**Kick-off: bellows suction cup for thin film**

Builders of packaging machines need a small vacuum cup for pick-and-place robots that lift foil, plastic film and metallised paper off a stack. These sheets have no stiffness of their own, and the cups in use now crease them. We want a bellows suction cup that doesn't.

**What it must do**
- Hold 8 N before pull-off at 0.6 bar below the air outside, and carry 0.4 kg with a safety factor of two.
- Keep limp film within 1 mm of flat over the gripped area.
- Give at least 2.5 mm in height, and follow sheets that slope by up to 8 degrees as it touches down.
- Lift the sheet clear of the stack by itself when the vacuum comes on.

**What it must fit**
- The robot carries a hollow M5 x 0.8 stud, which brings the vacuum. It reaches 4.5 mm into our product, seals with a nylon washer 9 mm across and is tightened to 1.5 N m.
- Cups stand as close as 20 mm between centres and must not touch.
- From washer to sheet there is 28 mm at most. One cup may weigh 15 g.

**Where it works**
- Packing halls at 5 to 60 °C, with paper dust, traces of machine oil and wiping with alcohol.
- Whatever wears must be quick to renew at the machine, without tools.

**Volume and making**
- 20,000 a year. It is a consumable in a competitive market, so cost matters a good deal, but a creased sheet costs the user more than a cup does.
- We mould rubber and turn small metal parts. The presses can spare about 400 hours a year for this product, and assembly is by hand at one bench.

**Design reasoning**

**What limp film asks of a cup**

The payload weighs 0.4 × 9.81 = 3.9 N, so 8 N of pull-off gives the factor of two. At 0.6 bar, or 0.06 N/mm², 8 N needs 8 / 0.06 = 133 mm², a circle 13 mm across. That is the smallest area that the vacuum must reach.

The film is the harder case. It has no stiffness, so it moves until something stops it, and it passes the whole vacuum on to whatever lies behind it.

**A closed face with small holes**

An ordinary open cup leaves the film unsupported over that 13 mm circle, with 8 N pushing it into the mouth. That is the crease we are asked to remove. I close the mouth with a rubber face and pierce it with a 1.5 mm centre hole and fourteen 0.9 mm holes. The film over the largest hole now carries 0.06 × 1.77 = 0.11 N.

The holes alone add up to 10.7 mm², which would hold only 0.6 N. So the face is dished by 0.3 mm, to let the vacuum spread from the holes towards the rim. The small holes stand in two rings of seven, on 4.5 and 7.5 mm circles, staggered by half a step. The band outside them stays smooth and seals.

The lip is 17 mm across. Vacuum over all of it would give 13.6 N, which leaves room for a seal that lies inside the rim. The spacing limits it from above. Tilted 10 degrees about the fold, 4.4 mm above the rim, the lip reaches 9.1 mm from the centre line. Two neighbours leaning towards each other at 20 mm still clear by 1.7 mm.

**One and a half folds**

The bellows is guide, return spring and tilting joint in one. From waist to neck one fold takes 5.1 mm of height. A second would bring the 24.5 mm total to 29.6 mm, over the 28 mm allowed. One and a half folds give 3 mm of stroke, which is enough.

The wall is 0.9 mm at the waist and lower flank, and 1 mm at the neck and upper flank, which must stay round under vacuum. I estimate that the bellows closes at about 3 N, or 0.3 bar.

**Stopping the face before it domes**

The working vacuum is twice what closes the bellows, so the face needs a stop. A thick face held only at its edge would still dome under film. I make it 3 mm thick at the middle and let its back land on a 6.5 mm nose on the metal fitting. The nose ends 3 mm above the back of the relaxed face, and that gap sets the stroke.

The nose must not shut off the air. The outer holes start 3.3 mm from the centre and the nose ends at 3.25 mm, so they stay clear. The inner holes overlap the bore's edge and stay partly open, and the centre hole opens straight into the bore. A slot 2 mm wide and 1 mm deep across the nose gives the outer holes and the chamber two openings, 4 mm² together.

**Holding rubber on metal without a clamp**

Bonding the rubber to the metal would give a sure seal, but each worn lip would then scrap a good fitting and need a spanner to change. A clamp ring adds a piece and a tool. I push the cup over a barb.

The stem is 9.5 mm in an 8.7 mm collar bore. The 9% stretch makes the seal. The barb is 11.2 mm across, so its shoulder is 0.85 mm wide and has 27.6 mm² of area; 8 N presses the rubber with 0.29 MPa. A 20 degree lead cone lets the collar slide on, and under vacuum it also backs the neck.

The ledge and the stem are both 3.5 mm high. Stretching shortens the ledge by about 0.15 mm, so it drops freely behind the barb.

**The cup: getting a core out of a closed face**

The cup is nitrile rubber of 40 Shore A: soft enough to seal, and at home with oil and with 5 to 60 °C. It is compression moulded. A face plate carries the fifteen hole pins, two split plates form the outside, and a core forms the chamber. No parting line crosses the sealing face.

Because the face is closed, the core can leave only through the collar. The core is 12.85 mm across inside the crest, so the 8.7 mm bore stretches by 48%. I keep this under half, which is why the stem is wide and the root inside the crest has a 0.8 mm radius. The lip is 0.3 mm thick at the edge, and its back rises at 27 degrees so that the thin rim fills.

At four minutes' cure, one cavity would need 20,000 × 4 / 60 = 1,333 press hours. Six cavities need 222.

**The fitting: hexagon bar and one drill**

The 11.2 mm barb must come out of the bar, so 12 mm across flats is the size, and it suits a standard spanner. Free-cutting brass C360 turns quickly and takes a clean M5 thread. Aluminium would be lighter, but its thread wears sooner and the mass limit doesn't call for it. Nickel plating protects the surface.

Tightening to 1.5 N m pulls the stud with roughly 1.5 / (0.2 × 0.005) = 1,500 N. Over 4.25 mm of engaged thread, with three quarters of the cylinder in shear (50 mm²), that is 30 MPa, which is low for brass with a shear strength of about 200 MPa. The 8 N of lifting hardly counts.

The thread is 5 mm deep plus 1.2 mm for the tap's lead. The 4.2 mm tap drill runs right through as the air bore. The 10 mm boss leaves a flat 9.6 mm across for the 9 mm washer.

**Building and renewing it**

There are two pieces, with no cable, hose or bought part; stud and washer belong to the robot. Hold the fitting by its hexagon, wet the barb with water or alcohol, and push the cup on by its collar until it meets the hexagon. I expect about 5 N. Pushing on the face would only land it on the nose. The joint between them is round, so nothing needs lining up. A worn cup peels off by hand while the fitting stays on the stud. The drawing shows two identical units, one standing on its lip and one on its side.

**Check against the brief**

- **Pull-off, 8 N at 0.6 bar:** to be tested. It needs a sealed circle of 13 mm within the 17 mm lip. If film clings to the face and shuts the dish, the face needs grooves out to that circle.
- **Payload, 0.4 kg:** factor 2.0, if the pull-off is confirmed.
- **Film within 1 mm of flat:** to be tested. I estimate a dish of 0.5 mm under vacuum, 0.7 mm at most as the face lands.
- **Height give, 2.5 mm:** met, 3 mm.
- **Lifting the sheet by itself:** to be tested. It works only after a light touch-down, with up to 3 mm, or about 2 mm under the full payload: the bellows pulls some 6 N at 0.6 bar and needs 3 N to close. The same stroke serves both, so give that the touch-down has used is lost to the lift. After 2.5 mm only 0.5 mm is left, and none under the full payload; the buyer must say whether that clears the stack.
- **Slope, 8 degrees:** room for 10 at touch-down; the force on the film is to be tested. Tilt fades to nothing as the face lands.
- **20 mm spacing:** met, 1.7 mm clear at worst.
- **28 mm height:** met, 24.5 mm.
- **15 g:** met. The specification carries 11 g a unit, but 1.3 cm³ of brass at 8.5 g/cm³ plus 1.4 g of rubber gives about 12.4 g, so that entry must be corrected.
- **Stud and washer:** met, 4.5 mm of reach in 5 mm of thread and a 9 mm washer on a 9.6 mm flat.
- **Temperature, oil and alcohol:** within nitrile's usual range; wear is to be tested.
- **Renewal without tools:** the joint pushes on and peels off by hand; the forces are to be tested.
- **400 press hours:** 222 for curing with six cavities; loading and stripping are to be timed.
- **Cost:** not costed; to be worked out for both pieces before release.

Weak spots remain. I estimate that a dry cup holds on the barb to about 20 N but a freshly wetted one to only 15 N, so it should dry before hard use. Dust can block 0.9 mm holes; a run in paper dust must show whether to widen them. Black rubber may mark delicate film before the load limit is reached, so a non-marking compound is to be tried. If the vacuum fails, the sheet drops; the buyer is still to be asked for a check valve in the robot's line.

design.py (build123d, millimetres) builds the pieces and their assembly, and ends with product, the parts list, where each made piece names the folder of its shop programs. Its other words: bodies: what moves as one, the first standing still; joins: how the copies of a body hold; joints: a tree, each at 0 in the pose drawn; holds_by: the pair that keeps a setting, or hand, or load; loose: taken away before the rest moves; stops: copies that meet at the end of a range; order: each copy with the way it comes from, and how far; show: about six seconds of the product at work; flexes: a piece that bends as the hinge; part_of: the larger machine; yearly: how many are made in a year; spec: the ratings, loads, sizes and flows of such a product; turn: leaves its place by turning; tools: tool points with their payload.

FILE: design.py
"""Bellows suction cup for thin film, size 16, on its M5 female fitting: one unit standing, one lying."""

from math import acos, atan2, cos, degrees, radians, sin, sqrt, tan

from build123d import *


# Cup, outside; heights count from the rim of the lip
cup_h = 14
lip_d = 17
lip_t = 0.3
dish = 0.3  # the face is hollow, so that the vacuum spreads beyond the holes
waist_d = 11.3
waist_z = 2.8
waist_r = 1.7
crest_d = 16.8
crest_z = 6
crest_r = 0.5
neck_d = 12.2
neck_z = 7.9
neck_r = 0.5
collar_d = 14.5
collar_h = 5
collar_r = 0.5

# Cup, face: a centre hole and two staggered rings
centre_hole_d = 1.5
hole_d = 0.9
hole_count = 7
inner_ring_d = 4.5
outer_ring_d = 7.5

# Cup, inside
wall = 0.9  # of the waist and the lower flank
neck_wall = 1  # of the neck and the upper flank; the folds stay round at the rated vacuum, beyond the pull-off
fold_r = 0.8  # root inside the crest; it keeps the core under 1.5 times the collar's bore
face_t = 3  # at the middle; the face fills the waist, stays flat under film and braces the lower fold
floor_r = 0.5
stem_grip = 0.8  # the seal: the collar's bore is this much under the stem, and is stretched by 9%
socket_lead = 0.5
groove_land = 0.6  # of the groove for the barb
ledge_r = 0.4  # root of the ledge; it rounds the core's shoulder

# Fitting, outside; heights count from the underside of the hexagon, the total from the rim of the lip
total_h = 24.5
hex_af = 12  # spanner size 12, ISO 272
hex_h = 5
hex_corner_d = 13.6  # the corners are turned to a narrow land
hex_chamfer_angle = 30
boss_d = 10
boss_chamfer = 0.2
boss_root_r = 0.5

# Fitting, port: M5 x 0.8 - 6H, ISO 261, sealed on the top of the boss by the stud's washer
thread_d = 5
thread_pitch = 0.8
thread_depth = 5  # of full thread
tap_lead = 1.5 * thread_pitch  # the thread runs out over this length, drawn at full diameter
mouth_d = 5.5
air_d = 4.2  # the tap drill runs right through as the air bore

# Fitting, stem and barb
stem_d = 9.5  # wide, since the cup's core leaves through the bore that fits it
stem_l = 3.5  # the cup's ledge is as high, and 0.15 less when stretched, so it drops freely behind the barb
barb_d = 11.2  # dry, its shoulder holds the cup against over twice the pull-off
barb_l = 3
barb_land = 0.3
barb_angle = 20  # lead cone, so gentle that the ledge slides and does not roll; under vacuum it also backs the cup's neck

# Fitting, nose: the back of the face lands on it, between the two rings of holes
nose_d = 6.5
nose_chamfer = 0.2  # outside and in the bore
nose_root_r = 0.5
slot_w = 2  # across the nose; it keeps the chamber and the outer holes open to the bore
slot_depth = 1

# Work
stroke = 3  # until the face lands on the nose, under about 3 N or 0.3 bar, just before the folds meet
tilt = 10
pull_off = 8  # N
vacuum = 0.6
payload = 0.4  # kg, at a safety factor of 2
unit_grams = 11

# Places of the two units
standing_turn = -7
lying_at = (18, -5.5)
lying_heading = 40
lying_cup_turn = -12

fitting_h = total_h - cup_h
floor_z = dish + face_t
spigot_l = cup_h - floor_z - stroke
nose_l = spigot_l - stem_l - barb_l
tap_depth = thread_depth + tap_lead
tip_d = barb_d - 2 * (barb_l - barb_land) * tan(radians(barb_angle))
hex_chamfer_slope = tan(radians(hex_chamfer_angle))
hex_chamfer_h = (hex_corner_d - hex_af) / 2 * hex_chamfer_slope
socket_d = stem_d - stem_grip
ledge_z = cup_h - stem_l


def polar(centre, radius, angle):
    return Vector(centre) + Vector(radius, 0).rotate(Axis.Z, angle)


def touch(centre, radius, point, side):
    """The angle on a round at which a straight flank from the point runs into it."""
    way = Vector(point) - Vector(centre)
    return degrees(atan2(way.Y, way.X) + side * acos(radius / way.length))


# The bellows' half section as (radius, height): centres of its rounds, ends of its flanks
waist = (waist_d / 2 + waist_r, waist_z)
neck = (neck_d / 2 + neck_r, neck_z)
rim = (lip_d / 2, lip_t)
under_crest = (crest_d / 2 - crest_r, crest_z - crest_r)
over_crest = (crest_d / 2 - crest_r, crest_z + crest_r)
collar_foot = (collar_d / 2, cup_h - collar_h)
waist_from, waist_to = touch(waist, waist_r, rim, -1), touch(waist, waist_r, under_crest, 1)
neck_from, neck_to = touch(neck, neck_r, over_crest, -1), touch(neck, neck_r, collar_foot, 1)


def cup_outside():
    """Half section of the cup's skin: dished face, lip, waist, crest, neck and collar."""
    with BuildSketch() as section:
        with BuildLine():
            TangentArc((0, dish), (lip_d / 2, 0), tangent=(1, 0))
            lip = Polyline((lip_d / 2, 0), rim, polar(waist, waist_r, waist_from))
            waist_round = RadiusArc(lip @ 1, polar(waist, waist_r, waist_to), waist_r)
            Line(waist_round @ 1, under_crest)
            ThreePointArc(under_crest, (crest_d / 2, crest_z), over_crest)
            upper_flank = Line(over_crest, polar(neck, neck_r, neck_from))
            neck_round = RadiusArc(upper_flank @ 1, polar(neck, neck_r, neck_to), neck_r)
            Polyline(neck_round @ 1, collar_foot, (collar_d / 2, cup_h), (0, cup_h), (0, dish))
        make_face()
        fillet(section.vertices().sort_by_distance((collar_d / 2, cup_h))[0], collar_r)
        fillet(section.vertices().sort_by_distance(collar_foot)[0], collar_r)
    return section.sketch


def cup_inside():
    """Half section of the room in the cup: chamber, groove for the barb, bore for the stem."""
    inner_waist_r, inner_neck_r = waist_r + wall, neck_r + neck_wall
    lower, upper = polar(waist, inner_waist_r, waist_to), polar(neck, inner_neck_r, neck_from)
    floor_edge = (waist[0] - sqrt(inner_waist_r**2 - (floor_z - waist_z) ** 2), floor_z)
    throat = neck_d / 2 - neck_wall
    ledge_root, cone_top = (barb_d / 2, ledge_z), (barb_d / 2, ledge_z - groove_land)
    cone_foot = (throat, cone_top[1] - (barb_d / 2 - throat) / tan(radians(barb_angle)))
    upper_flank = Edge.make_line(upper, polar(upper, crest_d, neck_from + 90))
    with BuildSketch() as section:
        with BuildLine():
            floor = Line((0, floor_z), floor_edge)
            RadiusArc(floor @ 1, lower, inner_waist_r)
            fold = IntersectingLine(lower, polar((0, 0), 1, waist_to - 90), upper_flank)
            Line(fold @ 1, upper)
            RadiusArc(upper, (throat, neck_z), inner_neck_r)
            Polyline((throat, neck_z), cone_foot, cone_top, ledge_root, (socket_d / 2, ledge_z),
                     (socket_d / 2, cup_h - socket_lead), (socket_d / 2 + socket_lead, cup_h), (0, cup_h), (0, floor_z))
        make_face()
        fillet(section.vertices().sort_by_distance(fold @ 1)[0], fold_r)
        fillet(section.vertices().sort_by_distance(floor_edge)[0], floor_r)
        fillet(section.vertices().sort_by_distance(ledge_root)[0], ledge_r)
    return section.sketch


def face_holes():
    with BuildSketch() as holes:
        Circle(centre_hole_d / 2)
        with PolarLocations(inner_ring_d / 2, hole_count, start_angle=180 / hole_count):
            Circle(hole_d / 2)
        with PolarLocations(outer_ring_d / 2, hole_count):
            Circle(hole_d / 2)
    return holes.sketch


def make_cup():
    with BuildPart() as cup:
        revolve(Plane.XZ * cup_outside(), Axis.Z)
        revolve(Plane.XZ * cup_inside(), Axis.Z, mode=Mode.SUBTRACT)
        extrude(face_holes(), floor_z, mode=Mode.SUBTRACT)
    return cup.part


def make_fitting():
    with BuildPart() as fitting:
        # Hexagon bar
        with BuildSketch(Plane.XY.offset(-spigot_l)):
            RegularPolygon(hex_af / 2, 6, major_radius=False)
        extrude(amount=spigot_l + fitting_h)
        # Turned outline: nose, barb, stem, the hexagon's chamfers and corners, boss
        with BuildSketch(Plane.XZ) as outline:
            with BuildLine():
                Polyline((0, -spigot_l), (nose_d / 2 - nose_chamfer, -spigot_l), (nose_d / 2, nose_chamfer - spigot_l),
                         (nose_d / 2, nose_l - spigot_l), (tip_d / 2, nose_l - spigot_l),
                         (barb_d / 2, -stem_l - barb_land), (barb_d / 2, -stem_l),
                         (stem_d / 2, -stem_l), (stem_d / 2, 0), (hex_af / 2, 0),
                         (hex_corner_d / 2, hex_chamfer_h), (hex_corner_d / 2, hex_h - hex_chamfer_h), (hex_af / 2, hex_h),
                         (boss_d / 2, hex_h), (boss_d / 2, fitting_h - boss_chamfer), (boss_d / 2 - boss_chamfer, fitting_h),
                         (0, fitting_h), close=True)
            make_face()
            fillet(outline.vertices().sort_by_distance((boss_d / 2, hex_h))[0], boss_root_r)
            fillet(outline.vertices().sort_by_distance((nose_d / 2, nose_l - spigot_l))[0], nose_root_r)
        revolve(axis=Axis.Z, mode=Mode.INTERSECT)
        # Air way: countersunk M5 port, air bore, chamfered mouth in the nose
        with BuildSketch(Plane.XZ):
            with BuildLine():
                Polyline((0, fitting_h), (mouth_d / 2, fitting_h), (thread_d / 2, fitting_h - (mouth_d - thread_d) / 2),
                         (thread_d / 2, fitting_h - tap_depth), (air_d / 2, fitting_h - tap_depth),
                         (air_d / 2, nose_chamfer - spigot_l), (air_d / 2 + nose_chamfer, -spigot_l),
                         (0, -spigot_l), close=True)
            make_face()
        revolve(axis=Axis.Z, mode=Mode.SUBTRACT)
        # Air slot across the nose
        with BuildSketch(Plane.XY.offset(-spigot_l)):
            Rectangle(tip_d, slot_w)
        extrude(amount=slot_depth, mode=Mode.SUBTRACT)
    return fitting.part


boss_edge = (boss_d / 2, total_h - boss_chamfer)
lying_dip = touch((collar_d / 2 - collar_r, cup_h - collar_r), collar_r, boss_edge, -1)
lying_h = boss_edge[0] * cos(radians(lying_dip)) + boss_edge[1] * sin(radians(lying_dip))
standing = Rot(0, 0, standing_turn)
lying = Pos(*lying_at, lying_h) * Rot(0, 0, -lying_heading) * Rot(-90 - lying_dip, 0, 0)
seat = Pos(0, 0, cup_h)

if __name__ == "__main__":
    cup, fitting = make_cup(), make_fitting()
    assembly = Compound(children=[
        standing * cup,  # Cup-1
        standing * seat * fitting,  # Fitting-1
        lying * Rot(0, 0, lying_cup_turn) * cup,  # Cup-2
        lying * seat * fitting,  # Fitting-2
    ])

lying_front = [round(-v, 4) for v in Plane(lying).z_dir]
flex_z = (waist_z + crest_z) / 2

# Nothing is driven or wired: the host's ejector, valve and vacuum switch work the cup through its one port.
# Air: dish, 15 holes (10.7 mm2), bellows chamber, air bore (13.9 mm2), M5 port. With the face on the nose,
# the centre hole and the inner ring open into the bore, the outer ring and the chamber through the slot (4 mm2).
# Film: at 0.6 bar the nose bears the face, whose dish deepens from 0.3 to about 0.5.
# Force: 0.6 bar on the 17 lip gives 13.6 N at most; the rated 8 N needs a 13 circle of the dish.
# Load: face, folds, the collar's ledge, the barb's shoulder, the M5 thread.
product = {
    "name": "Bellows suction cup for thin film, size 16, M5 female",
    "yearly": 20000,
    "part_of": "pick-and-place robot",
    "pieces": {
        "Cup": {"folder": "cup", "material": "rubber NBR", "finish": "#343438 rubber"},  # 40 Shore A
        "Fitting": {"folder": "fitting", "material": "brass C360", "finish": "nickel",
                    "threads": [{"male": False, "d": thread_d, "pitch": thread_pitch,
                                 "from": [0, 0, fitting_h], "to": [0, 0, fitting_h - tap_depth]}]},
    },
    "bodies": {"face": ["Cup-1"], "fitting": ["Fitting-1"], "lying unit": ["Cup-2", "Fitting-2"]},
    "joins": [["Cup-1", "Fitting-1", "snap"], ["Cup-2", "Fitting-2", "snap"]],
    "joints": [
        # The bellows is guide and return spring in one: it shortens under vacuum and tilts on a sloping sheet.
        {"name": "bellows", "type": "turn-slide", "on": "face", "moves": "fitting", "at": [0, 0, flex_z],
         "axis": [0, 0, 1], "about": [0, 1, 0], "range": {"slide": [-stroke, 0], "turn": [-tilt, tilt]},
         "flexes": "Cup-1", "holds_by": "load"},
        {"name": "second unit", "type": "slide", "on": "face", "moves": "lying unit", "at": [*lying_at, lying_h],
         "axis": [0, 0, 1], "range": [0, total_h], "loose": True},
    ],
    "stops": [{"joint": "bellows.slide", "at": -stroke, "between": ["Fitting-1", "Cup-1"]}],  # the nose on the back of the face
    "tools": [{"on": "Cup-1", "at": [0, 0, 0], "payload_kg": payload}],
    # The fitting is held by its hexagon, and the cup is pushed over the wetted barb by its collar, with about 5 N
    "order": [
        {"group": "standing", "steps": [{"put": ["Fitting-1"]}, {"put": ["Cup-1"], "from": [0, 0, -1], "travel": 2 * spigot_l}]},
        {"put": ["@standing"], "from": [0, 0, 1], "travel": total_h},
        {"group": "lying", "steps": [{"put": ["Fitting-2"]}, {"put": ["Cup-2"], "from": lying_front, "travel": 2 * spigot_l}]},
        {"put": ["@lying"], "from": [0, 0, 1], "travel": total_h},
    ],
    "show": [
        {"move": {"bellows.slide": -stroke / 3}, "seconds": 0.7},  # touch down
        {"move": {"bellows.turn": tilt}, "seconds": 0.8},  # follow the sheet's slope
        {"move": {"bellows.turn": -tilt}, "seconds": 1.2},
        {"move": {"bellows.turn": 0}, "seconds": 0.7},
        {"move": {"bellows.slide": -stroke}, "seconds": 0.8},  # vacuum on: the face lands on the nose
        {"move": {"bellows.slide": -stroke}, "seconds": 0.8},  # hold
        {"move": {"bellows.slide": 0}, "seconds": 1},  # vent
    ],
    "spec": {
        "size": [None, None, total_h],
        "grams": 2 * unit_grams,  # two units
        "mates": [["Fitting-1", "M5"], ["Fitting-2", "M5"]],
        "loads": [{"on": "Fitting-1", "newtons": pull_off, "way": [0, 0, 1], "at": [0, 0, total_h]}],
        "flows": [{"of": "air", "bar": -vacuum, "in": [0, 0, dish + face_t / 2], "out": [0, 0, total_h - thread_pitch], "bore": centre_hole_d}],
    },
}
